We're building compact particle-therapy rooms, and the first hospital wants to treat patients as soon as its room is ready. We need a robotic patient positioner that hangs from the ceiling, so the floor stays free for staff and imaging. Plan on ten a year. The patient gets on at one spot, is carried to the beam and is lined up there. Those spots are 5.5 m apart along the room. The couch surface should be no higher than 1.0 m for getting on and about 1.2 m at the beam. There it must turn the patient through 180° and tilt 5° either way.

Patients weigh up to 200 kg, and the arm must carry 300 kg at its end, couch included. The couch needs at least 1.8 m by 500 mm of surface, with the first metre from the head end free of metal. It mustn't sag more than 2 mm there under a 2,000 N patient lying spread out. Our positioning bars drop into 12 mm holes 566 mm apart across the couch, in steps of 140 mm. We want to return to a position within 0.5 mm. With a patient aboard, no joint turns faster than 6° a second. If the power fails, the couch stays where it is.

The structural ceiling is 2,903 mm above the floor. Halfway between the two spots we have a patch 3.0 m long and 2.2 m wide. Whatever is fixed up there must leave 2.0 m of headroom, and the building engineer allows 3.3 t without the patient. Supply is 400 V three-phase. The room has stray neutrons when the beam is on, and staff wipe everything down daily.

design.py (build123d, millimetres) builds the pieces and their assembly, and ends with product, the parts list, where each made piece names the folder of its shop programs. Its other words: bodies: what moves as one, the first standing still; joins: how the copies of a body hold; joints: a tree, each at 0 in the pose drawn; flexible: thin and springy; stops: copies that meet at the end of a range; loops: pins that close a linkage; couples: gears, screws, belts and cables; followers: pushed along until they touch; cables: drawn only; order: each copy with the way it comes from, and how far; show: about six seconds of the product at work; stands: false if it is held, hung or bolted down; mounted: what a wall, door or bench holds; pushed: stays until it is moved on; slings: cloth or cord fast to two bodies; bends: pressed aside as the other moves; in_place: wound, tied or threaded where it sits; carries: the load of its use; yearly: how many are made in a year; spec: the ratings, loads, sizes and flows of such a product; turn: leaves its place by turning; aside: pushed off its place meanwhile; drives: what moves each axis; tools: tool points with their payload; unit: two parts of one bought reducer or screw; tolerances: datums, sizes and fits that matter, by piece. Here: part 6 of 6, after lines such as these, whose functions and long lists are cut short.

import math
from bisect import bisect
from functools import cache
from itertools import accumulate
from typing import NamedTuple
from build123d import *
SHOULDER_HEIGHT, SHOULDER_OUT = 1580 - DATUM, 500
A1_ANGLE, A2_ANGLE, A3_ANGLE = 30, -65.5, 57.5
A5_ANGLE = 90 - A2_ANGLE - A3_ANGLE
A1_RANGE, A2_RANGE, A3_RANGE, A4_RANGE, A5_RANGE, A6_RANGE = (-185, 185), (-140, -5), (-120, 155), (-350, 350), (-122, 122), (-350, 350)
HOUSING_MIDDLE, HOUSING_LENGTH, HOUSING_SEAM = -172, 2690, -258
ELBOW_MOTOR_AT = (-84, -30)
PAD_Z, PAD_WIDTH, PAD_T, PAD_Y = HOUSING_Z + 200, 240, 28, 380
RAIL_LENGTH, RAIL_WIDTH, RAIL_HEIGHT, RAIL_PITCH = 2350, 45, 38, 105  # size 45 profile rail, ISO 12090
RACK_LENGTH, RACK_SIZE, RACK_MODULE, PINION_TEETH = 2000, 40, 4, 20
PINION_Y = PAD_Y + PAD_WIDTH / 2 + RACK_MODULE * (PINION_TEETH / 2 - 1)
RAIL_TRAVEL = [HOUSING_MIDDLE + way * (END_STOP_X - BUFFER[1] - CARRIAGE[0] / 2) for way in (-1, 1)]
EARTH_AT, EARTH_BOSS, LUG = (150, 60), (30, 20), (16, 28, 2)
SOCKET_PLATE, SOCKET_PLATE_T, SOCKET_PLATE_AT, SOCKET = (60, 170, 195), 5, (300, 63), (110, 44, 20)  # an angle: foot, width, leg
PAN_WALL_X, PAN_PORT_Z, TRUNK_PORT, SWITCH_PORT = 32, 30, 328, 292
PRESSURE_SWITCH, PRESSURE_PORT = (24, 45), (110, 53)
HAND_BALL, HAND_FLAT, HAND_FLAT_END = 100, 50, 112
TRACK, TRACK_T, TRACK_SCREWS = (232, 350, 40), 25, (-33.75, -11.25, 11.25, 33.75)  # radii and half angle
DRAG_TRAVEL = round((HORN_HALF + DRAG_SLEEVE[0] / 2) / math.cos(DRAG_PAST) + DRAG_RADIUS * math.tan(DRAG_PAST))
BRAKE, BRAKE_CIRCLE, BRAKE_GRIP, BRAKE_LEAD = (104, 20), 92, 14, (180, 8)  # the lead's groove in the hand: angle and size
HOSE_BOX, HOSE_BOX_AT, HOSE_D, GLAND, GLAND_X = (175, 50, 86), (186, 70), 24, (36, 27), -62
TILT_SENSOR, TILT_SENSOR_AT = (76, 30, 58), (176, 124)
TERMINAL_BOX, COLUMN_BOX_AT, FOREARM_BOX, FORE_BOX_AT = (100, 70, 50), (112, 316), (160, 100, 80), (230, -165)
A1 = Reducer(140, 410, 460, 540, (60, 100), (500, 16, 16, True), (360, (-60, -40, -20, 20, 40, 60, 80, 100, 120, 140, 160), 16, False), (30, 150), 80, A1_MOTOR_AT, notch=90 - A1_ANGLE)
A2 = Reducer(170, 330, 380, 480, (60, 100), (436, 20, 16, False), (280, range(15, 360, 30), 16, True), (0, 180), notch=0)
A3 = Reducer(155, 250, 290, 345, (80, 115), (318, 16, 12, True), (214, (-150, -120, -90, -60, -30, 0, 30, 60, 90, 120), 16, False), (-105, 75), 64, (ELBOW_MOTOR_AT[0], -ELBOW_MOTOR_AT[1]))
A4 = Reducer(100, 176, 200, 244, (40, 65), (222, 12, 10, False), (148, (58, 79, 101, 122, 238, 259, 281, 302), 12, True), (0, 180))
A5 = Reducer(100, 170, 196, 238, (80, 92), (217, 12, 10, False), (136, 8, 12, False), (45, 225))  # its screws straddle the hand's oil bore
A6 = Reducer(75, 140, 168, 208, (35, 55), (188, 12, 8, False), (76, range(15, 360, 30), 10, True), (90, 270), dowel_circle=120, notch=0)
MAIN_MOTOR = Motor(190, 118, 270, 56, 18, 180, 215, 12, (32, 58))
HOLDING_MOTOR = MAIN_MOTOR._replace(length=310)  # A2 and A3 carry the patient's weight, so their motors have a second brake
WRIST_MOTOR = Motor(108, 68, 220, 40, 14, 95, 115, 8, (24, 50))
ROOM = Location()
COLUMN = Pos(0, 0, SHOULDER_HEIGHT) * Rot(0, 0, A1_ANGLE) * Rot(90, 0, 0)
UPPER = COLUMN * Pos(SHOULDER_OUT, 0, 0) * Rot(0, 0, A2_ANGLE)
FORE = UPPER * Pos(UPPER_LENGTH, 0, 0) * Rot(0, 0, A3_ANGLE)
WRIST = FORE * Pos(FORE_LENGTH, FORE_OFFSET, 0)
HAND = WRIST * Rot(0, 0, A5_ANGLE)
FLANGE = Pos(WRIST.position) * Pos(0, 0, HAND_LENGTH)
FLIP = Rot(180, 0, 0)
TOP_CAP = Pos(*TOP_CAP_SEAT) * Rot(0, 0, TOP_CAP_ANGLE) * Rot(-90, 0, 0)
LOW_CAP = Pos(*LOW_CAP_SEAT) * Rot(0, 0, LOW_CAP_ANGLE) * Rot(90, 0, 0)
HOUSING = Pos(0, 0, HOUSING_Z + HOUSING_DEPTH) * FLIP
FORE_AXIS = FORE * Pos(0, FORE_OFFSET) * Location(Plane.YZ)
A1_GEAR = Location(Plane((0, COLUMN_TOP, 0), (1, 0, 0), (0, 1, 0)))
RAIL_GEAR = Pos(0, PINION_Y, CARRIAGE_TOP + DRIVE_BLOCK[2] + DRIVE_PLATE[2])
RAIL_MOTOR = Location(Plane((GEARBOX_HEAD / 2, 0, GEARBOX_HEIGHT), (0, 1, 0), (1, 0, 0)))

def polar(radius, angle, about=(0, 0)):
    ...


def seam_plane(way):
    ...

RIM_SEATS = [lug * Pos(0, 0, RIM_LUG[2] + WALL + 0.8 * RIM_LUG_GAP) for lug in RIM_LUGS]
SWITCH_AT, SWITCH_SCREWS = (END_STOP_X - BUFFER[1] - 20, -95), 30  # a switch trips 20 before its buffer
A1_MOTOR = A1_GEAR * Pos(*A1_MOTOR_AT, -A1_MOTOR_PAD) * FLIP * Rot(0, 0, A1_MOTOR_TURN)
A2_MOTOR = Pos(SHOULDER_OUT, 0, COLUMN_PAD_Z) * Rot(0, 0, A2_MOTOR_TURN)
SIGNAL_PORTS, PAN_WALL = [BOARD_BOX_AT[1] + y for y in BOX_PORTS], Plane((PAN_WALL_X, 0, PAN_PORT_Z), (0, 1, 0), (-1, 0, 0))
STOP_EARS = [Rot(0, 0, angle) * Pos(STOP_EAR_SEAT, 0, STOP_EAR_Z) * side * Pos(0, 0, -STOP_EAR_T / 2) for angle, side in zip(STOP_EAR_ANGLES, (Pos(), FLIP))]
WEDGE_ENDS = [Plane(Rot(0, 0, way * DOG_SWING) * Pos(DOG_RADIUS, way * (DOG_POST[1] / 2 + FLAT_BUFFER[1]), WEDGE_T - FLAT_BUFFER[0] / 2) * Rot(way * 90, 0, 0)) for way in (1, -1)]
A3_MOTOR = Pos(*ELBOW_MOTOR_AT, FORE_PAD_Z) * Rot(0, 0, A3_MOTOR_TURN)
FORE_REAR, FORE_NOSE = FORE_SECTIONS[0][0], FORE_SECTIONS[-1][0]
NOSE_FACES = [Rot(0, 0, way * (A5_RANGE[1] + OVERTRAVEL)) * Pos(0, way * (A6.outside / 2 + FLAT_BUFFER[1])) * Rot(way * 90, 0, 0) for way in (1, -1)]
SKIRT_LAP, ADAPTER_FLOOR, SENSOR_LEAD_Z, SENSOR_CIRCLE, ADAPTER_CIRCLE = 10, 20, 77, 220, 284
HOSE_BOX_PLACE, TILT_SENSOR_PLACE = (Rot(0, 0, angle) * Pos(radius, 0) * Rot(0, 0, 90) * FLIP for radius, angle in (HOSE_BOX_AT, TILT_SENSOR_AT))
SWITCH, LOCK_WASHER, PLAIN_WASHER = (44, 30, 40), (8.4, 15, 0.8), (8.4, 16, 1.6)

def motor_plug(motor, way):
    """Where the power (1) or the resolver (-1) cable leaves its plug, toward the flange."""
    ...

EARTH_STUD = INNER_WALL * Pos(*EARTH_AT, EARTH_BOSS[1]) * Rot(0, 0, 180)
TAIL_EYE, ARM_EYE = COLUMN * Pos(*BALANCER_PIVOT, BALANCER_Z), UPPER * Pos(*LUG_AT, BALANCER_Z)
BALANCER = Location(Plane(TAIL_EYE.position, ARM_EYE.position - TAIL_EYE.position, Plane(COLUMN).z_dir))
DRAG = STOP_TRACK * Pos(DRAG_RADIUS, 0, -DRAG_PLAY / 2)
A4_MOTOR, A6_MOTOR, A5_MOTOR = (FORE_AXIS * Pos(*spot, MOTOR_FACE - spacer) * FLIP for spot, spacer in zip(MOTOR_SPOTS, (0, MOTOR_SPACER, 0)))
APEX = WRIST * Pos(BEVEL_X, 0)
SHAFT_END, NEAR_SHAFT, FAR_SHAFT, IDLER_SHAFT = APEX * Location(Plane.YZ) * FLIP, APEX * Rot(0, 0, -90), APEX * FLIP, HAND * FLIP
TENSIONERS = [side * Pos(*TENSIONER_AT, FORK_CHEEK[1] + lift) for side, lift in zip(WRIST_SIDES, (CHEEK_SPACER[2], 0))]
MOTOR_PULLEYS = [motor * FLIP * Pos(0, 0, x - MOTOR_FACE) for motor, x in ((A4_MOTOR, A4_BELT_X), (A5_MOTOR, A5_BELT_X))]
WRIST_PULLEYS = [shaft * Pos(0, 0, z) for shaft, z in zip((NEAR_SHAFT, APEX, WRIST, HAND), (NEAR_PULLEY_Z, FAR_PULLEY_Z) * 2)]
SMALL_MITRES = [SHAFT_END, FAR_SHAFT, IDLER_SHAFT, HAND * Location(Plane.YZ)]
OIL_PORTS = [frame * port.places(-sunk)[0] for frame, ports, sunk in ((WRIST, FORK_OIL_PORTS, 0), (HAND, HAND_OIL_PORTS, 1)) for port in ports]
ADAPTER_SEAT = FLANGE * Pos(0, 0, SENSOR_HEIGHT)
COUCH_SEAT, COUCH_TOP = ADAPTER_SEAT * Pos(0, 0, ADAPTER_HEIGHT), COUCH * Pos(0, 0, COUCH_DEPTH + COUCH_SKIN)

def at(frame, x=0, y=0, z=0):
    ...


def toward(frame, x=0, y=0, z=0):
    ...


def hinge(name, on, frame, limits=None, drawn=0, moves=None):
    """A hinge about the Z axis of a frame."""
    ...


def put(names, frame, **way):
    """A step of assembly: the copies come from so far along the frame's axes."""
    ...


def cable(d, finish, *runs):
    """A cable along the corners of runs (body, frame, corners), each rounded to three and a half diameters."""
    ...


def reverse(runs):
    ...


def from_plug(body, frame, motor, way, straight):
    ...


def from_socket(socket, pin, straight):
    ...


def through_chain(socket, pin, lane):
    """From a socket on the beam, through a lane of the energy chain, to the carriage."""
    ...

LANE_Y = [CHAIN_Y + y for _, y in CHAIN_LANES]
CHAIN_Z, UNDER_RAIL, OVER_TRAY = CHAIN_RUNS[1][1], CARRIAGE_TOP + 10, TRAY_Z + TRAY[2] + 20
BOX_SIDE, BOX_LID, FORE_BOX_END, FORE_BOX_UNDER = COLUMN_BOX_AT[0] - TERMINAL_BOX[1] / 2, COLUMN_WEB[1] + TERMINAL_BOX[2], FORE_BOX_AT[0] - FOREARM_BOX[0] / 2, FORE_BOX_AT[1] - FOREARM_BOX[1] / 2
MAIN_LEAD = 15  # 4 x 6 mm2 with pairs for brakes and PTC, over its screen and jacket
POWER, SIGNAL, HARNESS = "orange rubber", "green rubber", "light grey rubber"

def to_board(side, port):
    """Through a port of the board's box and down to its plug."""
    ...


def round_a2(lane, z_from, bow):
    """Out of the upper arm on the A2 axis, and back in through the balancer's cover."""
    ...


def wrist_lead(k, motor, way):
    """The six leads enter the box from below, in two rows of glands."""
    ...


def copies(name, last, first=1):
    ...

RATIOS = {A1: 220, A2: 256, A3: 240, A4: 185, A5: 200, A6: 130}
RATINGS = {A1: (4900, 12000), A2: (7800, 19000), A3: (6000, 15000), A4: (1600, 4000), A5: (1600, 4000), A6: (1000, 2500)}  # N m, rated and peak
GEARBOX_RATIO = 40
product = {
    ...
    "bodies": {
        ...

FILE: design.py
        "A4 shaft": ["A4 shaft pulley-1", "A4 shaft-1", *copies("Shaft key", 2), "A4 shaft bearing inner ring-1", "Large needle bearing-1", "A4 reducer input-1",
            "Large steady bush-1", "A4 brake hub-1", "A4 brake key-1"],
        "A5 shaft": ["A5 shaft pulley-1", "A5 shaft-1", *copies("Shaft key", 4, 3), "A5 shaft bearing inner ring-1", "Small needle bearing-1",
            "A5 shaft mitre-1", "A6 shaft seal-1", "Small steady bush-1", "A5 shaft circlip-1", "Mitre sleeve-1"],
        "fork": ["A5 shaft bearing outer ring-1", "A4 reducer carrier-1", "A4 dowel-1", "A4 diamond pin-1", *copies("A4 carrier screw", 8), "Wrist fork-1",
            *copies("Bevel cartridge", 2), *copies("Cartridge screw", 8), *copies("Cross bearing outer ring", 4), *copies("Belt", 2), *copies("Cheek spacer", 3),
            *copies("Tensioner hub", 2), "Tensioner screw-1", "Short tensioner screw-1", *copies("Foot screw", 2), *copies("Wrist foot", 4), *copies("Wrist shell", 2),
            *copies("Wrist standoff", 2), *copies("Wrist cup", 2), *copies("Wrist cup screw", 2), *copies("Wrist strip", 2), "A5 reducer case-1",
            *copies("A5 case screw", 12), "Fork bearing outer ring-1", "A5 shaft seal-1", *copies("Cartridge O-ring", 2), *copies("Cross shaft seal", 2),
            *copies("Oil plug", 2), *copies("Wrist buffer", 2)],
        "A5 cross shaft": ["Cross shaft-1", *copies("Cross shaft key", 2), *copies("Cross bearing inner ring", 2), "A5 cross mitre-1", "A5 mitre screw-1", "Near spacer-1",
            "Flanged pulley-1", "Pulley screw-1"],
        "A6 cross shaft": ["Cross shaft-2", *copies("Cross shaft key", 4, 3), *copies("Cross bearing inner ring", 4, 3), "A6 mitre-2", "A6 mitre screw-2", "Far spacer-1",
            "Flanged pulley-2", "Pulley screw-2"],
        "A6 idler": ["Cross shaft-3", *copies("Cross shaft key", 6, 5), *copies("Cross bearing inner ring", 6, 5), "A6 mitre-3", "A6 mitre screw-3", "Idler spacer-1",
            "Plain pulley-2", "Pulley screw-4"],
        "hand": [*copies("Cross bearing outer ring", 6, 5), "A5 reducer carrier-1", "A5 dowel-1", "A5 diamond pin-1", *copies("A5 carrier screw", 8), "Hand-1", "Trunnion-1",
            "Fork bearing inner ring-1", "A6 reducer case-1", "Hand bearing outer ring-1", *copies("A6 case screw", 12), "A5 brake-1", *copies("Brake screw", 6, 4),
            "Cross shaft seal-3", *copies("Oil plug", 4, 3), *copies("Trunnion screw", 2)],
        "A6 input": ["A6 mitre-4", "A6 mitre screw-4", "A6 reducer input-1", "Input key-2", "Hand bearing inner ring-1"],
        "A5 input": ["Plain pulley-1", "Pulley screw-3", "A5 reducer input-1", "Input key-1", "A5 brake hub-1", "A5 brake key-1"],
        "A5 tensioner": ["Tensioner roller-1"],
        "A6 tensioner": ["Tensioner roller-2"],
        "flange": ["A6 reducer carrier-1", *copies("A6 carrier screw", 12), "Tool flange-1", "Tool diamond pin-1", "Force sensor-1", *copies("Sensor screw", 6),
            "Couch adapter-1", *copies("Adapter screw", 8), "Sensor skirt-1", "Couch plate-1", *copies("Couch plate screw", 8), "Hose box-1", *copies("Hose box screw", 2),
            *copies("A6 diamond pin", 2), *copies("Couch dowel", 2), *copies("Adapter diamond pin", 2), "Couch diamond pin-1", "Hose gland-1", "Tilt sensor-1", *copies("Tilt sensor screw", 2),
            "Couch top-1", *copies("Couch screw", 8), "Couch tail plate-1", *copies("Couch lug", 2)],
    },
    "joins": [
        *[[copy, "Girder-1", "weld"] for copy in copies("Cross member", 3)],
        *[[copy, "Girder-2", "weld"] for copy in copies("Cross member", 3)],
        *[[copy, "Girder-2", "weld"] for copy in copies("Ceiling plate", 3)],
        *[[copy, "Girder-1", "weld"] for copy in copies("Ceiling plate", 6, 4)],
        *[[*pair, "weld"] for pair in zip(copies("Rail pad", 2), copies("Girder", 2))],
        ["Earth boss-1", "Girder-1", "weld"],
        *[[*pair, "glue"] for pair in zip(copies("Slot bar", 2), ["Housing front-1", "Housing rear-1"])],
        # The bellows hold by bonded hook-and-loop tape, which peels open
        *[[*pair, "glue"] for pair in zip(["Front bellows-1", "Rear bellows-1"], copies("Slot bar", 2))],
        *[[*pair, "glue"] for pair in zip(["Front bellows-1", "Rear bellows-1"], copies("Apron bar", 2))],
        # The carrier is pegged into the carriage's bracket in the same way
        ["Energy chain-1", "Chain bracket-1", "press"],
        ["Rail pinion-1", "Gearbox output-1", "press"],
        *[[copy, "Shoulder shell-1", "glue"] for copy in [*copies("Shoulder post", 3), "Dish near-1"]],
        *[[copy, "Shoulder back-1", "glue"] for copy in ["Dish far-1", *copies("Rim lug", 3)]],
        ["Drag sleeve-1", "Drag pin-1", "glue"],
        ["Low cap strip-1", "Low cap-1", "glue"],
        *[[copy, "Balancer cover-1", "glue"] for copy in copies("Balancer cup", 2)],
        *[[copy, "Board box-1", "press"] for copy in [*copies("Large grommet", 2), *copies("Small grommet", 2)]],
        *[[copy, "Column-1", "press"] for copy in ["Trunk grommet-1", "Switch grommet-1", *copies("Signal grommet", 2), "Tail pin-1"]],
        ["Harness grommet-1", "Upper shell front-1", "glue"],
        ["Harness grommet-2", "Balancer cover-1", "press"],
        ["Arm pin-1", "Upper arm-1", "press"],
        *[[copy, "Upper shell front-1", "glue"] for copy in ["Upper cup-1", "Upper cup-3", "Upper strip-1"]],
        *[[copy, "Upper shell rear-1", "glue"] for copy in ["Upper cup-2", "Upper cup-4"]],
        *[[copy, "Forearm shell near-1", "glue"] for copy in ["Forearm cup-1", "Forearm post-1", "Elbow cap-1", "Low cap-1", "Top strip-1", "Belly strip-1", "Tail strip-1"]],
        *[[copy, "Forearm shell far-1", "glue"] for copy in [*copies("Forearm cup", 3, 2), "Top cap-1"]],
        *[[*pair, "glue"] for pair in zip(copies("Wrist cup", 2), copies("Wrist shell", 2))],
        *[[*pair, "glue"] for pair in zip(copies("Wrist strip", 2), copies("Wrist shell", 2))],
        *[[copy, "Wrist shell-1", "glue"] for copy in copies("Wrist foot", 2)],
        *[[copy, "Wrist shell-2", "glue"] for copy in copies("Wrist foot", 4, 3)],
        *[[copy, "A4 shaft-1", "press"] for copy in ["A4 shaft bearing inner ring-1", "Large needle bearing-1"]],
        *[[copy, "A5 shaft-1", "press"] for copy in ["A5 shaft bearing inner ring-1", "Small needle bearing-1", "A6 shaft seal-1"]],
        *[[*pair, "press"] for pair in zip(["A5 shaft seal-1", *copies("Cross shaft seal", 3)], ["A4 reducer carrier-1", *copies("Bevel cartridge", 2), "Trunnion-1"])],
        *[[copy, "Column-1", "press"] for copy in ["A1 dowel-1", "A1 diamond pin-1", "A2 dowel-1", "A2 diamond pin-1"]],
        *[[copy, "Forearm-1", "press"] for copy in ["A3 dowel-1", "A3 diamond pin-1"]],
        *[[copy, "Wrist fork-1", "press"] for copy in ["A4 dowel-1", "A4 diamond pin-1"]],
        *[[copy, "Hand-1", "press"] for copy in ["A5 dowel-1", "A5 diamond pin-1"]],
        *[[copy, "Tool flange-1", "press"] for copy in ["Tool diamond pin-1", *copies("A6 diamond pin", 2)]],
        *[[copy, "Couch adapter-1", "press"] for copy in ["Couch dowel-1", *copies("Adapter diamond pin", 2)]],
        *[[copy, "Couch plate-1", "press"] for copy in ["Couch dowel-2", "Couch diamond pin-1"]],
        *[[copy, "Belt case-1", "press"] for copy in ["Motor plate dowel-1", "Motor plate diamond pin-1"]],
        *[[copy, "Upper arm-1", "press"] for copy in copies("Wedge dowel", 2)],
        *[[copy, "Cross shaft-1", "press"] for copy in copies("Cross bearing inner ring", 2)],
        *[[copy, "Cross shaft-2", "press"] for copy in copies("Cross bearing inner ring", 4, 3)],
        *[[copy, "Cross shaft-3", "press"] for copy in copies("Cross bearing inner ring", 6, 5)],
        *[["Trunnion-1", copy, "press"] for copy in ["Fork bearing inner ring-1", "Hand-1"]],
        ["Hand bearing inner ring-1", "A6 reducer input-1", "press"],
        # Retaining compound: the outer rings of bearings, and the keyed hubs on hollow shafts, where a set screw would dent the needle bearing.
        *[[copy, "Bevel cartridge-1", "glue"] for copy in copies("Cross bearing outer ring", 2)],
        *[[copy, "Bevel cartridge-2", "glue"] for copy in copies("Cross bearing outer ring", 4, 3)],
        *[[copy, "Trunnion-1", "glue"] for copy in copies("Cross bearing outer ring", 6, 5)],
        ["A4 shaft bearing outer ring-1", "Belt case-1", "glue"],
        ["A5 shaft bearing outer ring-1", "A4 reducer carrier-1", "glue"],
        ["Fork bearing outer ring-1", "Wrist fork-1", "glue"],
        ["Hand bearing outer ring-1", "Hand-1", "glue"],
        *[[copy, "A4 shaft-1", "glue"] for copy in ["A4 shaft pulley-1", "A4 brake hub-1", "Large steady bush-1"]],
        ["A5 brake hub-1", "A5 reducer input-1", "glue"],
        *[[copy, "A5 shaft-1", "glue"] for copy in ["A5 shaft pulley-1", "A5 shaft mitre-1", "Mitre sleeve-1", "Small steady bush-1"]],
        # Skirt and couch top.
        ["Sensor skirt-1", "Couch adapter-1", "glue"],
        *[[copy, "Couch top-1", "glue"] for copy in ["Couch tail plate-1", *copies("Couch lug", 2)]],
    ],
    "joints": [
        {"name": "rail", "type": "slide", "on": "frame", "moves": "carriage", "at": [0, PAD_Y, PAD_Z - RAIL_HEIGHT / 2], "axis": [1, 0, 0], "range": RAIL_TRAVEL},
        # The ranges are the controller's; A1, A2, A3 and A5 meet their buffered stops 2 degrees further on.
        hinge("A1", "carriage", COLUMN * A1_GEAR, A1_RANGE, A1_ANGLE, "column"),
        {"name": "drag stop", "type": "slide", "on": "carriage", "moves": "drag stop", "at": at(DRAG, z=TRACK_T / 2), "axis": toward(DRAG, y=1), "range": [-DRAG_TRAVEL, DRAG_TRAVEL]},
        hinge("A2", "column", UPPER, A2_RANGE, A2_ANGLE, "upper arm"),
        hinge("A3", "upper arm", FORE, A3_RANGE, A3_ANGLE, "forearm"),
        # The wrist's are the bare arm's. With couch, hose and brake lead on, the safety controller keeps A4 within 20, A5 within 112 and A6 between -40 and 160.
        hinge("A4", "forearm", WRIST * Location(Plane.YZ), A4_RANGE, 0, "fork"),
        hinge("A5", "fork", WRIST, A5_RANGE, A5_ANGLE, "hand"),
        hinge("A6", "hand", FLANGE, A6_RANGE, -A1_ANGLE, "flange"),
        hinge("pinion", "carriage", RAIL_GEAR),
        hinge("rail rotor", "carriage", RAIL_GEAR * RAIL_MOTOR),
        hinge("A1 rotor", "column", COLUMN * A1_MOTOR),
        hinge("A2 rotor", "column", COLUMN * A2_MOTOR),
        hinge("A3 rotor", "forearm", FORE * A3_MOTOR),
        hinge("A4 rotor", "forearm", A4_MOTOR * FLIP),
        hinge("A5 rotor", "forearm", A5_MOTOR * FLIP),
        hinge("A4 shaft", "forearm", FORE_AXIS),
        # The A5 shaft also runs in the A4 shaft, and the A6 shaft in the A5 shaft and its motor; both are counted from the fork
        hinge("A5 shaft", "fork", FORE_AXIS),
        hinge("A6 shaft", "fork", FORE_AXIS),
        hinge("A5 cross shaft", "fork", APEX),
        hinge("A6 cross shaft", "fork", APEX),
        hinge("A5 input", "fork", WRIST),
        hinge("A6 idler", "hand", HAND),
        hinge("A6 input", "hand", FLANGE),
        hinge("A5 tensioner", "fork", TENSIONERS[0]),
        hinge("A6 tensioner", "fork", TENSIONERS[1] * FLIP),
        hinge("balancer", "column", TAIL_EYE),
        {"name": "balancer rod", "type": "slide", "on": "balancer", "moves": "balancer rod", "at": at(BALANCER), "axis": toward(BALANCER, x=1)},
    ],
    "stops": [{"joint": "rail", "at": end, "between": ["Carriage plate-1", buffer]} for end, buffer in zip(RAIL_TRAVEL, ("Buffer-3", "Buffer-1"))]
             + [{"joint": "drag stop", "at": way * DRAG_TRAVEL, "between": ["Drag pin-1", "Stop track-1"]} for way in (-1, 1)],
    "followers": [{"joint": "drag stop", "between": ["Drag sleeve-1", "Column-1"], "pushed": True}],
    "loops": [{"between": ["balancer rod", "upper arm"], "at": at(ARM_EYE), "axis": toward(COLUMN, z=1)}],
    "couples": [
        {"follows": "pinion", "drive": "rail", "ratio": -360 / (math.pi * RACK_MODULE * PINION_TEETH), "between": ["Rail pinion-1", "Rack-1"]},
        {"follows": "rail rotor", "drive": "pinion", "ratio": GEARBOX_RATIO, "between": ["Gearbox input-1", "Gearbox output-1"], "unit": True},
        {"follows": "A1 rotor", "drive": "A1", "ratio": RATIOS[A1], "between": ["A1 reducer input-1", "A1 reducer carrier-1"], "unit": True},
        {"follows": "A2 rotor", "drive": "A2", "ratio": -RATIOS[A2], "between": ["A2 reducer input-1", "A2 reducer case-1"], "unit": True},
        {"follows": "A3 rotor", "drive": "A3", "ratio": RATIOS[A3], "between": ["A3 reducer input-1", "A3 reducer carrier-1"], "unit": True},
        {"follows": "A4 shaft", "drive": "A4", "ratio": RATIOS[A4], "between": ["A4 reducer input-1", "A4 reducer carrier-1"], "unit": True},
        {"follows": "A4 rotor", "drive": "A4 shaft", "between": ["Motor pulley-1", "A4 shaft pulley-1"], "belt": "Motor belt-1"},
        {"follows": "A5 input", "drive": "A5", "ratio": RATIOS[A5], "between": ["A5 reducer input-1", "A5 reducer carrier-1"], "unit": True},
        {"follows": "A5 cross shaft", "drive": "A5 input", "between": ["Flanged pulley-1", "Plain pulley-1"], "belt": "Belt-1"},
        {"follows": "A5 shaft", "drive": "A5 cross shaft", "ratio": 1, "between": ["A5 shaft mitre-1", "A5 cross mitre-1"]},
        # The A5 motor also makes one turn for each turn of A4
        {"follows": "A5 rotor", "drive": "A5 shaft", "between": ["Motor pulley-2", "A5 shaft pulley-1"], "belt": "Motor belt-2"},
        {"follows": "A6 input", "drive": "A6", "ratio": RATIOS[A6], "between": ["A6 reducer input-1", "A6 reducer carrier-1"], "unit": True},
        {"follows": "A6 idler", "drive": "A6 input", "ratio": 1, "between": ["A6 mitre-3", "A6 mitre-4"]},
        {"follows": "A6 cross shaft", "drive": "A6 idler", "between": ["Flanged pulley-2", "Plain pulley-2"], "belt": "Belt-2"},
        {"follows": "A6 shaft", "drive": "A6 cross shaft", "ratio": -1, "between": ["A6 mitre-1", "A6 mitre-2"]},
        # The belts are open; a roller runs on the back, and so turns against the pulleys
        {"follows": "A5 tensioner", "drive": "A5 input", "between": ["Tensioner roller-1", "Plain pulley-1"], "belt": "Belt-1", "crossed": True},
        {"follows": "A6 tensioner", "drive": "A6 idler", "between": ["Tensioner roller-2", "Plain pulley-2"], "belt": "Belt-2", "crossed": True},
    ],
    "slings": [[copy, "frame", "carriage"] for copy in ("Front bellows-1", "Rear bellows-1")],
    "bends": [["Energy chain-1", "Chain bracket-2"]],  # it is fast to this bracket, which rolls it along its tray both ways
    # The cabinet stands outside the room (3 x 400 V, 13 kVA); its cables drop from a duct in the ceiling between the girders and end in the two sockets.
    # 600 V DC link, seven drives: A1 to A3 26 A (64 A for a second) on 6 mm2 cores, rail and A4 to A6 8 A (20 A) on 1.5 mm2, all for 90 C and from the power socket.
    #   Rail motor: its own cable. A1, A2: the trunk (7 x 6 and 12 x 0.5 mm2, 20 over its screen and jacket), column box, a lead each.
    #   A3 to A6: the arm cable (4 x 6, 9 x 1.5 and 22 x 0.5 mm2, 20 thick), unbroken through A1, A2 and A3 to the forearm box, a lead each.
    #   The cabinet's breaker guards the supply; each drive limits its current, and trips on its motor's PTC, which has a pair in the motor's cable.
    # 24 V 13 A for the eleven brakes: one output of the cabinet's safety board for each, on a pair in the trunk, the arm cable or the rail motor's cable.
    # 24 V 1 A for logic, backed by the cabinet's battery, from the signal socket: feedback board (fused, 5 V and 3.3 V made on it), limit switches, force and tilt sensors.
    #   Resolvers: A1, A2 straight to the feedback board, A3 to A6 by the forearm box and the arm's signal cable, rail to the socket. The board keeps their turns in FRAM.
    #   The force and tilt sensors reach the board by hose box, hose and forearm box; the board answers the cabinet on RS-485.
    # The stop buttons of pendant and room, the limit switches and the balancer's pressure switch (a pair in the trunk) open the cabinet's two contactors: the drives
    #   go dead and every brake closes. So does a tilt of the couch that is half a degree off the resolvers', as when a belt breaks or jumps.
    # Earth: 6 mm2 green-yellow from the power socket to its own boss on the girder, and a core in every motor cable. Orange jackets carry power, green ones signals.
    "cables": [
        cable(5, "green-yellow rubber", from_socket(0, 45, 30), ("frame", EARTH_STUD, (-100, 0, 120), (-100, 0, 4), (-LUG[1], 0, 4))),
        cable(20, POWER, *through_chain(0, -15, 1), ("carriage", ROOM, (3, LANE_Y[1], CHAIN_Z)),
              ("column", COLUMN, (-8, CHAIN_Z - SHOULDER_HEIGHT, 20), (-8, 560, 20), (-22, 430, 16), (-42, TRUNK_PORT, PAN_PORT_Z), (BOX_SIDE, TRUNK_PORT, PAN_PORT_Z))),
        cable(10, SIGNAL, *through_chain(1, -20, 2), ("carriage", ROOM, (20, LANE_Y[2], CHAIN_Z)),
              ("column", COLUMN, (22, CHAIN_Z - SHOULDER_HEIGHT, 3), (22, 500, 3), (14, 400, -8), (10, 300, -2), (-8, 251, PAN_PORT_Z), (-8, SIGNAL_PORTS[1], PAN_PORT_Z)), to_board(-1, 1)),
        *[cable(d, finish, *through_chain(socket, -42, lane),
                ("carriage", ROOM, (70, LANE_Y[lane], CHAIN_Z), (x, 90, CHAIN_Z + 25), (x, 15, CHAIN_Z + 25), (x, 15, UNDER_RAIL), (x, PINION_Y + 115, UNDER_RAIL)),
                ("carriage", RAIL_GEAR * RAIL_MOTOR, (115, motor_plug(WRIST_MOTOR, way)[1], 60 + 10 * way), (*motor_plug(WRIST_MOTOR, way)[:2], 60 + 10 * way), motor_plug(WRIST_MOTOR, way)))
          for d, finish, socket, lane, x, way in ((10, POWER, 0, 3, 175, 1), (7, SIGNAL, 1, 4, 190, -1))],
        *[cable(5, SIGNAL, from_socket(1, 25 + 10 * way, 45 - 15 * way),
                ("frame", ROOM, (bend, 95 - 10 * way, OVER_TRAY), (bend, 226, OVER_TRAY), (x, 226, OVER_TRAY), (x, 226, PAD_Z - 25), (x, PAD_Y + SWITCH_AT[1], PAD_Z - 25), (x - 30 * way, PAD_Y + SWITCH_AT[1], PAD_Z - 25)))
          for way in (1, -1) for x, bend in [(HOUSING_MIDDLE + way * (SWITCH_AT[0] + SWITCH[0] / 2 + 30), SOCKET_PLATE_AT[0] - 60 + 15 * way)]],
        cable(5, SIGNAL, ("balancer", BALANCER, (PRESSURE_PORT[0], 0, PRESSURE_PORT[1] + PRESSURE_SWITCH[1]), (PRESSURE_PORT[0], 0, 135)),
              ("column", COLUMN, (-110, 280, -140), (8, 316, -140), (8, 305, -55), (-14, SWITCH_PORT, 0), (-14, SWITCH_PORT, PAN_PORT_Z), (BOX_SIDE, SWITCH_PORT, PAN_PORT_Z))),
        cable(MAIN_LEAD, POWER, from_plug("column", COLUMN * A1_MOTOR, MAIN_MOTOR, 1, 90), ("column", COLUMN, (105, 340, 190), (105, 340, BOX_LID))),
        cable(MAIN_LEAD, POWER, from_plug("column", COLUMN * A2_MOTOR, HOLDING_MOTOR, 1, 115), ("column", COLUMN, (120, 290, 120), (120, 290, BOX_LID))),
        cable(7, SIGNAL, from_plug("column", COLUMN * A1_MOTOR, MAIN_MOTOR, -1, 45), ("column", COLUMN, (350, SIGNAL_PORTS[1], 170)), to_board(1, 1)),
        cable(7, SIGNAL, from_plug("column", COLUMN * A2_MOTOR, HOLDING_MOTOR, -1, 170), to_board(1, 0)),
        cable(20, HARNESS, *through_chain(0, 15, 0), ("carriage", ROOM, (-20, LANE_Y[0], CHAIN_Z)),
              ("column", COLUMN, (-16, CHAIN_Z - SHOULDER_HEIGHT, -13), (-14, 400, -18), (-22, 284, -18)), *reverse(round_a2(0, -305, 80)),
              ("forearm", FORE, (10, -6, -305), (10, -6, -22), (80, -76, 0), (78, -176, 31), (FORE_BOX_END, -176, 31))),
        cable(10, HARNESS, ("forearm", FORE, (FORE_BOX_END, -185, 45), (58, -185, 22), (58, -90, 4), (-10, -12, -30), (-10, -12, -285)), *round_a2(1, -285, 45),
              ("column", COLUMN, (-4, 310, -130), (-40, 310, -60), (-46, 310, PAN_PORT_Z - 10), (-30, SIGNAL_PORTS[0], PAN_PORT_Z)), to_board(-1, 0)),
        *[cable(d, finish, from_plug("forearm", FORE * A3_MOTOR, HOLDING_MOTOR, way, 90), ("forearm", FORE, (x, -169, 135), (x, -169, z), (FORE_BOX_END - 40, y, 50), (FORE_BOX_END, y, 50)))
          for d, finish, way, y, z in ((MAIN_LEAD, POWER, 1, -140, 62), (7, SIGNAL, -1, -158, 48)) for x in [ELBOW_MOTOR_AT[0] - 20 * way]],
        *[wrist_lead(2 * k + (way > 0), motor, way) for k, motor in enumerate((A4_MOTOR, A6_MOTOR, A5_MOTOR)) for way in (-1, 1)],

        cable(HOSE_D, "black rubber", ("forearm", FORE, (FORE_BOX_END + FOREARM_BOX[0], -140, 50), (380, -140, 50), (402, -40, 116), (425, 92, 112), (480, 146, 12), (560, 168, 0), (665, 205, 0)),
              ("fork", WRIST, (-200, 195, -170)), ("hand", FLANGE, (-60, 235, -40)), ("flange", COUCH_SEAT * HOSE_BOX_PLACE, (GLAND_X, 0, 220), (GLAND_X, 0, HOSE_BOX[2] + GLAND[1]))),
        cable(5, POWER, ("forearm", FORE, (FORE_REAR + BRAKE[1], -22, 0), (-170, -22, 0), (-110, 20, 45), (0, -40, 45), (62, -85, 22), (62, -150, 30), (FORE_BOX_END, -150, 24))),
        # The A5 brake's lead lies round the reducer in a loop, which rolls as the hand swings.
        cable(5, POWER, ("hand", HAND, *((*polar(r, BRAKE_LEAD[0]), HAND_FLAT - 4) for r in (BRAKE[0] / 2, 108))),
              ("fork", WRIST, *((*polar(106, a), 58) for a in (310, 340, 370)), *((*polar(106, a), 98) for a in range(370, 249, -30)), (-290, -97, 97)),
              ("forearm", FORE, (545, -77, 97), (440, -100, 40), (370, -190, 28), (FORE_BOX_END + FOREARM_BOX[0], -190, 28))),
        cable(4, SIGNAL, ("flange", COUCH_SEAT * TILT_SENSOR_PLACE, (-TILT_SENSOR[0] / 2, 0, 30), (-TILT_SENSOR[0] / 2 - 12, 0, 30)),
              ("flange", COUCH_SEAT * HOSE_BOX_PLACE, (HOSE_BOX[0] / 2 + 14, 0, 30), (HOSE_BOX[0] / 2, 0, 30))),
        cable(6, SIGNAL, ("flange", ADAPTER_SEAT * Rot(0, 0, HOSE_BOX_AT[1]), (60, 0, 6), (60, 0, SENSOR_LEAD_Z), (HOSE_BOX_AT[0] - HOSE_BOX[1] / 2, 0, SENSOR_LEAD_Z))),
    ],
    # Torques are the reducers' ratings; each motor gives more through gearing of 85%. Speeds are the bare arm's; with a patient they are held to 6 degrees a second.
    # At full reach with 300 kg, A2 holds 12.5 kN m, of which the balancer takes 5.2; without its gas, the larger brake alone holds 15.4, and with it the smaller one's 10.2 is enough. A3 holds 5.4 of its 6.
    # A4 and A5 each have a second brake on the reducer's input, past every belt and mitre: it holds 2.2 kN m alone, and 4.4 with the motor's. The rated patient asks up to 1.6.
    # A6 turns with A5 as well as with A4
    "drives": [
        {"joint": "rail", "by": ["Rail motor-1", "Rail rotor-1"], "rated": 5000, "peak": 10000, "speed": 200, "brake": True},
        *[{"joint": name, "by": [f"{name} motor-1", f"{name} rotor-1"], "rated": RATINGS[gear][0], "peak": RATINGS[gear][1], "speed": speed, "brake": True, **more}
          for name, gear, speed, more in (("A1", A1, 105, {}), ("A2", A2, 101, {}), ("A3", A3, 107, {}), ("A4", A4, 140, {}), ("A5", A5, 113, {"with": "A4"}), ("A6", A6, 180, {"with": "A4"}))],
    ],
    "tools": [{"on": "Tool flange-1", "at": at(FLANGE), "payload_kg": 300}],
    "carries": [{"on": ["Couch top-1"], "newtons": 2000}],
    "order": [
        {"put": ["Girder-1"]},
        put(copies("Cross member", 3), ROOM, y=-100),
        put(["Girder-2"], ROOM, y=-100),
        put(copies("Ceiling plate", 6), ROOM, z=50),
        put(copies("Rail pad", 2), ROOM, z=-50),
        put(["Earth boss-1"], ROOM, y=-30),
        # The beam, 2560 x 1450 with nothing proud of its pads, is now stress-relieved, and both pads are machined in one set-up.
        put([*copies("End stop", 4), *copies("Hanger stud", 8)], ROOM, z=-50),
        put([*copies("End stop screw", 8), *copies("Hanger", 8)], ROOM, z=-140),
        put([*copies("Guideway", 2), *copies("Guide block", 4)], ROOM, z=-150),
        put([*copies("Guideway screw", 9), *copies("Guideway screw", 15, 12), *copies("Guideway screw", 29, 18), *copies("Guideway screw", 35, 32), *copies("Guideway screw", 46, 38)], ROOM, z=-60),
        {**put([*copies("Guideway screw", 11, 10), *copies("Guideway screw", 17, 16), *copies("Guideway screw", 31, 30), *copies("Guideway screw", 37, 36)], ROOM, z=-60), "aside": {copy: [2 * RAIL_PITCH, 0, 0] for copy in copies("Guide block", 4)}},
        put(copies("Buffer", 2), ROOM, x=-30),
        put(copies("Buffer", 4, 3), ROOM, x=30),
        put(["Rack-1", *copies("Limit switch", 2)], ROOM, z=-60),
        put([*copies("Rack screw", 8), *copies("Limit switch screw", 4)], ROOM, z=-70),
        put(["Chain tray-1"], ROOM, y=-60),
        put(copies("Chain tray screw", 3), ROOM, y=-30),
        put(["Chain bracket-1"], ROOM, x=250),
        put(copies("Chain bracket screw", 2), ROOM, z=30),
        put(["Earth lug-1"], ROOM, y=-30),
        put(["Earth lock washer-1"], ROOM, y=-30),
        put(["Earth screw-1"], ROOM, y=-30),
        put(["Socket plate-1"], ROOM, y=-40),
        put(copies("Socket plate screw", 3), ROOM, y=-30),
        put(["Power socket-1", "Signal socket-1", "Grease nipple-2", "Grease nipple-4"], ROOM, x=50),
        put(copies("Socket screw", 8), ROOM, x=30),
        put(["Grease nipple-1", "Grease nipple-3"], ROOM, x=-30),
        {"group": "slide", "steps": [
            {"put": ["Carriage plate-1"]},
            put(copies("Carriage post", 4), ROOM, z=-30),
            put(copies("Carriage post screw", 4), ROOM, z=70),
            put(["Apron bar-1"], ROOM, x=20),
            put(copies("Apron screw", 2), ROOM, x=30),
            put(["Apron bar-2"], ROOM, x=-20),
            put(copies("Apron screw", 4, 3), ROOM, x=-30)]},
        put(["@slide"], ROOM, z=-200),
        put(copies("Guide block screw", 16), ROOM, z=-70),
        put(["Chain bracket-2"], ROOM, y=-120),
        put(copies("Chain bracket screw", 4, 3), ROOM, z=30),
        # The carrier is bent, laid in its tray and pegged at both ends
        {"put": ["Energy chain-1"], "in_place": "threaded"},
        put(copies("Cable grip", 2), ROOM, x=230),
        put(copies("Cable grip screw", 4), ROOM, x=230),
        {"group": "rail drive", "steps": [
            {"put": ["Gearbox case-1", "Gearbox output-1", "Gearbox input-1"]},
            put(["Drive plate-1"], ROOM, z=-100),
            put(copies("Gearbox screw", 4), ROOM, z=40),
            put(["Rail pinion-1"], ROOM, z=-50),
            put(["Pinion washer-1"], ROOM, z=-20),
            put(["Pinion screw-1"], ROOM, z=-30)]},
        {"put": ["@rail drive"], "path": [[0, 50, 0], [350, 0, 0], [0, 450, 0]]},
        put(copies("Drive block", 2), ROOM, y=130),
        put(copies("Drive plate screw", 4), ROOM, z=140),
        put(["Lubricator-1"], ROOM, x=-110),
        put(["Rail motor-1", "Rail rotor-1"], ROOM, x=60),
        put(copies("Rail motor screw", 4), ROOM, x=240),
        put(copies("Catch hook", 2), ROOM, y=-120),
        put(copies("Catch hook", 4, 3), ROOM, y=120),
        put(copies("Catch hook screw", 8), ROOM, z=-70),
        # The grease nipples and the lubricator are reached through the slot, with a bellows peeled back.
        put(["Front bellows-1", "Rear bellows-1"], ROOM, z=-300),
        {"group": "rear housing", "steps": [
            {"put": ["Housing rear-1"]},
            put(["Slot bar-2"], ROOM, z=30),
            put(["Seam strap-1"], ROOM, y=30),
            put(["Seam strap-2"], ROOM, y=-30),
            put(["Seam washer-3"], HOUSING * Location(seam_plane(1)), z=20),
            put(["Seam screw-3"], HOUSING * Location(seam_plane(1)), z=20),
            put(["Seam washer-4"], HOUSING * Location(seam_plane(-1)), z=20),
            put(["Seam screw-4"], HOUSING * Location(seam_plane(-1)), z=20)]},
        {"group": "front housing", "steps": [
            {"put": ["Housing front-1"]},
            put(["Slot bar-1"], ROOM, z=30)]},
        put(["@rear housing"], ROOM, z=-900),
        put(copies("Housing washer", 8, 5), ROOM, z=-30),
        put(copies("Housing screw", 8, 5), ROOM, z=-30),
        put(["@front housing"], ROOM, z=-900),
        put(copies("Housing washer", 4), ROOM, z=-30),
        put(copies("Housing screw", 4), ROOM, z=-30),
        put(["Seam washer-1"], HOUSING * Location(seam_plane(1)), z=20),
        put(["Seam screw-1"], HOUSING * Location(seam_plane(1)), z=20),
        put(["Seam washer-2"], HOUSING * Location(seam_plane(-1)), z=20),
        put(["Seam screw-2"], HOUSING * Location(seam_plane(-1)), z=20),
        {"group": "turret", "steps": [
            {"put": ["Column-1"]},
            put(["Tail pin-1", *copies("Balancer post", 2), *copies("Shoulder standoff", 3)], COLUMN, z=-60),
            put(["Tail washer-2"], COLUMN, z=160),
            put(["Tail root screw-1"], COLUMN, z=200),
            put([*copies("Balancer post screw", 2), "Board box-1", "Terminal box-1"], COLUMN, z=140),
            put([*copies("Board box screw", 2), *copies("Board standoff", 4), *copies("Terminal box screw", 2)], COLUMN, z=140),
            put(["Trunk grommet-1", "Switch grommet-1", *copies("Signal grommet", 2)], COLUMN, x=-30),
            put(copies("Large grommet", 2), COLUMN, x=20),
            put(copies("Small grommet", 2), COLUMN, x=-20),
            put(["Feedback board-1"], COLUMN, z=140),
            put(copies("Board screw", 4), COLUMN, z=140),
            put(["Board lid-1"], COLUMN, z=100),
            put(copies("Board lid screw", 4), COLUMN, z=100),
            put(["A1 dowel-1", "A1 diamond pin-1"], ROOM, z=30),
            put(["A1 reducer case-1", "A1 reducer carrier-1", "A1 reducer input-1"], ROOM, z=60),
            put(copies("A1 carrier screw", 11), ROOM, z=180),
            put(["Base-1"], ROOM, z=60),
            put(copies("A1 case screw", 16), ROOM, z=320),
            put(["A1 motor-1", "A1 rotor-1"], ROOM, z=-70),
            put(copies("A1 motor screw", 4), ROOM, z=-300)]},
        put(["@turret"], ROOM, z=-400),
        {"put": copies("Base screw", 4), "path": [[0, 0, -400], toward(COLUMN, z=-900)]},
        {"put": copies("Base screw", 8, 5), "path": [[0, 0, -400], toward(COLUMN, z=900)]},
        {"group": "swivel stop", "steps": [
            {"put": ["Stop track-1"]},
            put(["Drag pin-1"], ROOM, z=-40),
            put(["Drag sleeve-1"], ROOM, z=-50),
            put(["Drag washer-1"], ROOM, z=20),
            put(["Drag screw-1"], ROOM, z=40)]},
        {"put": ["@swivel stop"], "path": [[-20, 0, 0], [0, 0, -110], [-400, 0, 0]]},
        put(copies("Stop track screw", 4), ROOM, z=-60),
        {"put": ["Carriage cover near-1"], "path": [[0, 0, -4], [0, -600, 0]]},
        {"put": ["Carriage cover far-1"], "path": [[0, 0, -4], [0, 600, 0]]},
        put(copies("Carriage cover washer", 4), ROOM, z=-30),
        put(copies("Carriage cover screw", 4), ROOM, z=-30),
        put(["Shoulder back-1"], COLUMN, z=-340),
        put(copies("Shoulder back washer", 3), COLUMN, z=-60),
        put([*copies("Shoulder back screw", 3), "A2 dowel-1", "A2 diamond pin-1"], COLUMN, z=-60),
        put(copies("Rim lug", 3), COLUMN, z=-40),
        {"group": "link arm", "steps": [
            {"put": ["Upper arm-1"]},
            put(["A2 reducer case-1", "A2 reducer carrier-1", "A2 reducer input-1"], UPPER, z=90),
            put(copies("A2 case screw", 20), UPPER, z=130),
            put(["A3 reducer case-1", "A3 reducer carrier-1", "A3 reducer input-1"], UPPER, z=50),
            put(copies("A3 case screw", 16), UPPER, z=-180),
            put([*copies("Upper standoff", 2), *copies("Wedge dowel", 2)], UPPER, z=30),
            put(["Elbow wedge-1"], UPPER, z=130),
            put(copies("Wedge screw", 3), UPPER, z=130),
            *[put([copy], UPPER * Location(end), z=20) for copy, end in zip(copies("Elbow buffer", 2), WEDGE_ENDS)]]},
        put(["@link arm"], COLUMN, z=-400),
        put(copies("A2 carrier screw", 12), COLUMN, z=130),
        put(["A2 motor-1", "A2 rotor-1"], COLUMN, z=120),
        put(copies("A2 motor screw", 4), COLUMN, z=340),
        # The leads of the column are plugged, and the two cables of the arm drawn through and coiled, before its shell goes on.
        {"group": "shoulder cover", "steps": [
            {"put": ["Shoulder shell-1"]},
            put(copies("Shoulder post", 3), COLUMN, z=-400),
            put(["Dish near-1"], ROOM, z=30)]},
        put(["@shoulder cover"], COLUMN, z=490),
        put(copies("Shoulder post screw", 3), COLUMN, z=-100),
        put(["Dish far-1"], COLUMN, z=-450),
        {"group": "outer shaft", "steps": [
            {"put": ["Belt case-1"]},
            put(["A4 shaft bearing outer ring-1", "A4 shaft bearing inner ring-1"], FORE, x=30),
            put(["A4 shaft-1"], FORE, x=50),
            {"put": ["Shaft key-1"], "path": [toward(FORE, y=5), toward(FORE, x=-50)]},
            put(["A4 brake key-1"], FORE, y=10),
            put(["A4 brake-1", "A4 brake hub-1"], FORE, x=870),
            put([*copies("Brake screw", 3), "Large steady bush-1"], FORE, x=430),
            put(["Shaft key-2"], FORE, y=10),
            put(["A4 shaft pulley-1"], FORE, x=-50),
            put(["Large needle bearing-1"], FORE, x=-50)]},
        {"group": "middle shaft", "steps": [
            {"put": ["A5 shaft-1"]},
            put(["Small steady bush-1"], FORE, x=560),
            put(["Small needle bearing-1"], FORE, x=20),
            put(["A6 shaft seal-1"], FORE, x=20),
            put(["A5 shaft circlip-1"], FORE, x=100),
            put(["A5 shaft bearing outer ring-1", "A5 shaft bearing inner ring-1"], FORE, x=100),
            put(["Mitre sleeve-1"], FORE, x=80),
            put(["A5 shaft seal-1"], FORE, x=80),
            put(["Shaft key-4"], FORE, y=10),
            put(["A5 shaft mitre-1"], FORE, x=40)]},
        {"group": "inner shaft", "steps": [
            {"put": ["A6 shaft-1"]},
            put(["Inner shaft key-2"], FORE, y=10),
            put(["A6 mitre-1"], FORE, x=30),
            put(["A6 mitre screw-1"], SHAFT_END, y=20)]},
        {"group": "A4 drive", "steps": [
            {"put": ["A4 motor-1", "A4 rotor-1"]},
            put(["Motor pulley-1"], FORE, x=50),
            put(["Motor pulley screw-1"], MOTOR_PULLEYS[0], y=40),
            put(["Motor slide-1"], FORE, x=70),
            put(copies("A4 motor screw", 4), FORE, x=-240)]},
        {"group": "A5 drive", "steps": [
            {"put": ["A5 motor-1", "A5 rotor-1"]},
            put(["Motor pulley-2"], FORE, x=50),
            put(["Motor pulley screw-2"], MOTOR_PULLEYS[1], y=40),
            put(["Motor slide-2"], FORE, x=70),
            put(copies("A5 motor screw", 4), FORE, x=-240)]},
        {"group": "near cartridge", "steps": [
            {"put": ["Bevel cartridge-1"]},
            put(["Cross bearing outer ring-1", "Cross bearing inner ring-1"], NEAR_SHAFT, z=-20),
            put(["Cross bearing outer ring-2", "Cross bearing inner ring-2"], NEAR_SHAFT, z=20),
            put(["Cross shaft-1"], NEAR_SHAFT, z=130),
            put(["Near spacer-1"], NEAR_SHAFT, z=-50),
            put(["Cartridge O-ring-1"], NEAR_SHAFT, z=-100),
            put(["Cross shaft seal-1"], NEAR_SHAFT, z=60),
            put(copies("Cross shaft key", 2), NEAR_SHAFT, x=10),
            put(["A5 cross mitre-1"], NEAR_SHAFT, z=-40),
            put(["A5 mitre screw-1"], NEAR_SHAFT, y=30)]},
        {"group": "far cartridge", "steps": [
            {"put": ["Bevel cartridge-2"]},
            put(["Cross bearing outer ring-3", "Cross bearing inner ring-3"], FAR_SHAFT, z=-20),
            put(["Cross bearing outer ring-4", "Cross bearing inner ring-4"], FAR_SHAFT, z=20),
            put(["Cross shaft-2"], FAR_SHAFT, z=130),
            put(["Far spacer-1"], FAR_SHAFT, z=-50),
            put(["Cartridge O-ring-2"], FAR_SHAFT, z=-110),
            put(["Cross shaft seal-2"], FAR_SHAFT, z=60),
            put(copies("Cross shaft key", 4, 3), FAR_SHAFT, x=10),
            put(["A6 mitre-2"], FAR_SHAFT, z=-40),
            put(["A6 mitre screw-2"], FAR_SHAFT, y=30)]},
        {"group": "idler", "steps": [
            {"put": ["Trunnion-1"]},
            put(["Fork bearing outer ring-1", "Fork bearing inner ring-1"], IDLER_SHAFT, z=-100),
            put(["Cross bearing outer ring-5", "Cross bearing inner ring-5"], IDLER_SHAFT, z=-20),
            put(["Cross bearing outer ring-6", "Cross bearing inner ring-6"], IDLER_SHAFT, z=20),
            put(["Cross shaft-3"], IDLER_SHAFT, z=130),
            put(["Idler spacer-1"], IDLER_SHAFT, z=-50),
            put(["Cross shaft seal-3"], IDLER_SHAFT, z=60),
            put(copies("Cross shaft key", 6, 5), IDLER_SHAFT, x=10),
            put(["A6 mitre-3"], IDLER_SHAFT, z=-40),
            put(["A6 mitre screw-3"], IDLER_SHAFT, y=30)]},
        {"group": "A6 drive", "steps": [
            {"put": ["A6 motor-1", "A6 rotor-1"]},
            put(["Coupling-1"], FORE, x=50),
            put(["Coupling screw-1"], A6_MOTOR, y=30)]},
        {"group": "dowelled fork", "steps": [
            {"put": ["Wrist fork-1"]},
            put(["A4 dowel-1", "A4 diamond pin-1"], WRIST, x=-20)]},
        {"group": "A5 unit", "steps": [
            {"put": ["A5 reducer case-1", "A5 reducer carrier-1", "A5 reducer input-1"]},
            put(["A5 brake key-1"], WRIST, x=10),
            put(["A5 brake-1", "A5 brake hub-1"], WRIST, z=-30),
            put(copies("Brake screw", 6, 4), WRIST, z=-40)]},
        {"group": "A6 unit", "steps": [
            {"put": ["A6 reducer case-1", "A6 reducer carrier-1", "A6 reducer input-1"]},
            put(["Hand bearing outer ring-1", "Hand bearing inner ring-1"], HAND, x=-50),
            put(["Input key-2"], HAND, y=10),
            put(["A6 mitre-4"], HAND, x=-30),
            put(["A6 mitre screw-4"], SMALL_MITRES[3], y=20)]},
        {"group": "pinned flange", "steps": [
            {"put": ["Tool flange-1"]},
            put(copies("A6 diamond pin", 2), ROOM, z=-20),
            put(["Tool diamond pin-1"], ROOM, z=20)]},
        {"group": "far forearm cover", "steps": [
            {"put": ["Forearm shell far-1"]},
            put(copies("Forearm cup", 3, 2), FORE, z=-40)]},
        {"group": "arm", "steps": [
            {"put": ["Forearm-1"]},
            put(["A4 reducer case-1", "A4 reducer carrier-1", "A4 reducer input-1"], FORE, x=60),
            put(copies("A4 case screw", 12), FORE, x=100),
            put(["@outer shaft"], FORE, x=-900),
            put([*copies("Belt case screw", 4), "Motor plate dowel-1", "Motor plate diamond pin-1"], FORE, x=-100),
            put(["@middle shaft"], FORE, x=1000),
            {"put": ["Shaft key-3"], "path": [toward(FORE, y=5), toward(FORE, x=-30)]},
            put(["A5 shaft pulley-1"], FORE, x=-30),
            put(["@inner shaft"], FORE, x=1100),
            put(["Inner shaft key-1"], FORE, y=10),
            # The belts are endless, and are hooked over their flanged pulleys by hand
            {"put": copies("Motor belt", 2), "in_place": "wound"},
            # The middle of the case is still open: a finger leads each belt onto its motor's pulley, and the slide is drawn out until the belt is tight.
            put(["@A4 drive"], FORE, x=-80),
            put(["@A5 drive"], FORE, x=-80),
            put(copies("Slide washer", 6), FORE, x=-30),
            put(copies("Slide screw", 6), FORE, x=-50),
            put(["Motor plate-1"], FORE, x=-300),
            put(copies("Motor plate screw", 4), FORE, x=-120),
            put(["Motor spacer-1"], FORE, x=-280),
            put(["@A6 drive"], FORE, x=-280),
            put(copies("A6 motor screw", 4), FORE, x=-320),
            put(["Coupling screw-2"], A6_MOTOR, y=60),
            put(["@dowelled fork"], WRIST, x=100),
            put(copies("A4 carrier screw", 8), WRIST, x=60),
            put(["@near cartridge"], WRIST, z=120),
            put(copies("Cartridge screw", 4), WRIST, z=30),
            put(["@far cartridge"], WRIST, z=-130),
            put(copies("Cartridge screw", 8, 5), WRIST, z=-30),
            *[put([copy], WRIST * face, z=15) for copy, face in zip(copies("Wrist buffer", 2), NOSE_FACES)],
            put(["Hand-1"], WRIST, x=260),
            put(["A5 dowel-1", "A5 diamond pin-1"], WRIST, z=110),
            put(["@A5 unit"], WRIST, z=120),
            put([*copies("A5 case screw", 12), *copies("A5 carrier screw", 8)], WRIST, z=130),
            put(["@idler"], WRIST, z=-130),
            put(["Trunnion screw-1"], HAND, y=60),
            put(["Trunnion screw-2"], HAND, y=-60),
            put(["@A6 unit"], HAND, x=170),
            put(copies("A6 case screw", 12), HAND, x=80),
            *[put([copy], port, z=15) for copy, port in zip(copies("Oil plug", 4), OIL_PORTS)],
            put(["@pinned flange"], ROOM, z=20),
            put(copies("A6 carrier screw", 12), ROOM, z=50),
            put(["Input key-1"], WRIST, x=10),
            put(["Flanged pulley-1", "Plain pulley-1", "Wrist standoff-1"], WRIST, z=60),
            put(["Flanged pulley-2", "Plain pulley-2", "Wrist standoff-2"], WRIST, z=-60),
            put(["Pulley screw-1"], WRIST_PULLEYS[0], y=30),
            put(["Pulley screw-2"], WRIST_PULLEYS[1], y=30),
            put(["Pulley screw-3"], WRIST_PULLEYS[2], y=30),
            put(["Pulley screw-4"], WRIST_PULLEYS[3], y=30),
            # These too are endless, and slide on over the plain pulleys
            {"put": copies("Belt", 2), "in_place": "wound"},
            put(["Cheek spacer-1"], WRIST, z=70),
            put(["Tensioner hub-1", "Tensioner roller-1"], WRIST, y=-50),
            put(["Tensioner screw-1"], WRIST, z=80),
            put(["Tensioner hub-2", "Tensioner roller-2"], WRIST, y=50),
            put(["Short tensioner screw-1", *copies("Cheek spacer", 3, 2)], WRIST, z=-70),
            put(copies("Foot screw", 2), WRIST, z=-50),
            put(["Forearm terminal box-1", "Forearm standoff-1"], FORE, z=100),
            put(copies("Terminal box screw", 4, 3), FORE, z=100),
            put(["Forearm standoff-2", "Rib standoff-1", "A3 dowel-1", "A3 diamond pin-1"], FORE, z=-30),
            put(["A3 motor-1", "A3 rotor-1"], FORE, z=70),
            put(copies("A3 motor screw", 4), FORE, z=340),
            put(["Elbow dog-1"], FORE, z=-30),
            put(copies("Dog screw", 2), FORE, z=-130),
            put(["@far forearm cover"], FORE, z=-180),
            put(copies("Forearm cup screw", 3, 2), FORE, z=-50)]},
        put(["@arm"], FORE, z=280),
        put(copies("A3 carrier screw", 10), FORE, z=-290),
        put(["Top cap-1"], FORE * TOP_CAP, z=130),
        {"group": "front upper cover", "steps": [
            {"put": ["Upper shell front-1"]},
            put(["Upper cup-1", "Upper cup-3"], UPPER, z=40)]},
        put(["@front upper cover"], UPPER, y=300),
        {"group": "rear upper cover", "steps": [
            {"put": ["Upper shell rear-1"]},
            put(["Upper cup-2", "Upper cup-4"], UPPER, z=40)]},
        put(["@rear upper cover"], UPPER, y=-300),
        put(copies("Upper cup screw", 4), UPPER, z=50),
        put(["Upper strip-1"], UPPER, y=30),
        put(["Harness grommet-1"], UPPER, z=-20),
        put(["Stop ear-1"], UPPER * STOP_EARS[0], x=40),
        put(copies("Stop ear screw", 2), UPPER * STOP_EARS[0], x=130),
        put(["Shoulder buffer-1"], UPPER * STOP_EARS[0], y=25),
        put(["Stop ear-2"], UPPER * STOP_EARS[1], x=40),
        put(copies("Stop ear screw", 4, 3), UPPER * STOP_EARS[1], x=130),
        put(["Shoulder buffer-2"], UPPER * STOP_EARS[1], y=25),
        # The balancer goes in empty, and is filled with nitrogen once it is pinned.
        {**put(["Balancer cylinder-1", "Balancer rod-1"], COLUMN, z=-200), "turn": {"at": at(TAIL_EYE), "axis": toward(COLUMN, z=1), "angle": -16}},
        put(["Arm pin-1", "Tail washer-1"], COLUMN, z=-190),
        put(["Tail pin screw-1", "Arm pin screw-1"], COLUMN, z=-220),
        put(["Pressure switch-1"], COLUMN, z=20),
        {"group": "balancer hood", "steps": [
            {"put": ["Balancer cover-1"]},
            put([*copies("Balancer cup", 2), "Harness grommet-2"], COLUMN, z=-40)]},
        put(["@balancer hood"], COLUMN, z=-350),
        put(copies("Balancer cup screw", 2), COLUMN, z=-50),
        *[put([copy], COLUMN * place, z=30) for copy, place in zip(copies("Rim screw", 3), RIM_SEATS)],
        {"group": "near wrist cover", "steps": [
            {"put": ["Wrist shell-1"]},
            put(["Wrist cup-1", "Wrist strip-1"], WRIST, z=90),
            put(copies("Wrist foot", 2), WRIST, z=-90)]},
        put(["@near wrist cover"], WRIST, z=200),
        put(["Wrist cup screw-1"], WRIST, z=50),
        {"group": "far wrist cover", "steps": [
            {"put": ["Wrist shell-2"]},
            put(["Wrist cup-2", "Wrist strip-2"], WRIST, z=-90),
            put(copies("Wrist foot", 4, 3), WRIST, z=90)]},
        put(["@far wrist cover"], WRIST, z=-200),
        put(["Wrist cup screw-2"], WRIST, z=-50),
        {"group": "near forearm cover", "steps": [
            {"put": ["Forearm shell near-1"]},
            put(["Elbow cap-1"], FORE, z=-510),
            put(["Forearm post-1"], FORE, z=-170),
            put(["Forearm cup-1"], FORE, z=40),
            put(["Low cap-1"], FORE * LOW_CAP, z=40),
            put(["Low cap strip-1"], FORE * LOW_CAP, z=40),
            put(["Top strip-1"], FORE, y=30),
            put(["Belly strip-1"], FORE, y=-30),
            put(["Tail strip-1"], FORE, x=-30)]},
        # Two screws free this cover, and with it the four motors, their belts and the forearm box. The far half and the shoulder back ring a joint and stay on it.
        put(["@near forearm cover"], FORE, z=490),
        put(["Forearm cup screw-1"], FORE, z=50),
        put(["Forearm post screw-1"], FORE, z=-190),
        put(["Force sensor-1"], ROOM, z=30),
        put(copies("Sensor screw", 6), ROOM, z=100),
        {"group": "adapter", "steps": [
            {"put": ["Couch adapter-1"]},
            put(["Adapter diamond pin-1"], ROOM, z=-20),
            put(["Couch dowel-1", "Adapter diamond pin-2"], ROOM, z=20),
            put(["Sensor skirt-1"], ROOM, z=-20)]},
        put(["@adapter"], ROOM, z=120),
        put(copies("Adapter screw", 8), ROOM, z=150),
        {"group": "pinned plate", "steps": [
            {"put": ["Couch plate-1"]},
            put(["Couch dowel-2", "Couch diamond pin-1"], ROOM, z=20)]},
        put(["@pinned plate"], ROOM, z=20),
        put(copies("Couch plate screw", 8), ROOM, z=50),
        put(["Hose box-1", "Tilt sensor-1"], ROOM, z=-20),
        put([*copies("Hose box screw", 2), *copies("Tilt sensor screw", 2), "Hose gland-1"], ROOM, z=-110),
        {"group": "couch top", "steps": [
            {"put": ["Couch top-1"]},
            put(["Couch tail plate-1"], ROOM, z=20),
            put(copies("Couch lug", 2), ROOM, z=20)]},
        put(["@couch top"], ROOM, z=30),
        put(copies("Couch screw", 8), ROOM, z=-150),
    ],
    "show": [
        {"move": {"A2": 16, "A3": -6, "A5": -10}, "seconds": 1},
        {"move": {"rail": -750, "A1": -30, "A2": 26, "A3": -24, "A5": -2, "A6": 30}, "seconds": 1.6},
        {"move": {"rail": -300, "A1": -60, "A6": 120}, "seconds": 1.4},
        {"move": {"A4": 8, "A5": -7}, "seconds": 0.7},
        {"move": {"rail": 0, "A1": 0, "A2": 0, "A3": 0, "A4": 0, "A5": 0, "A6": 0}, "seconds": 1.8},
    ],
    # Both of the wedge's dowels take the stop's thrust, so both are round: their holes are reamed with the wedge screwed down, and the two pieces stay a pair.
    "tolerances": {"together": [["Upper arm", "Elbow wedge"]]},
    "stands": False,
    "mounted": copies("Ceiling plate", 6),  # on the building's anchors
    "spec": {"grams": 2900000, "volts": 400},  # mass estimated: a 1.15 t arm, 1.5 t of rail and carriage, covers and couch
}
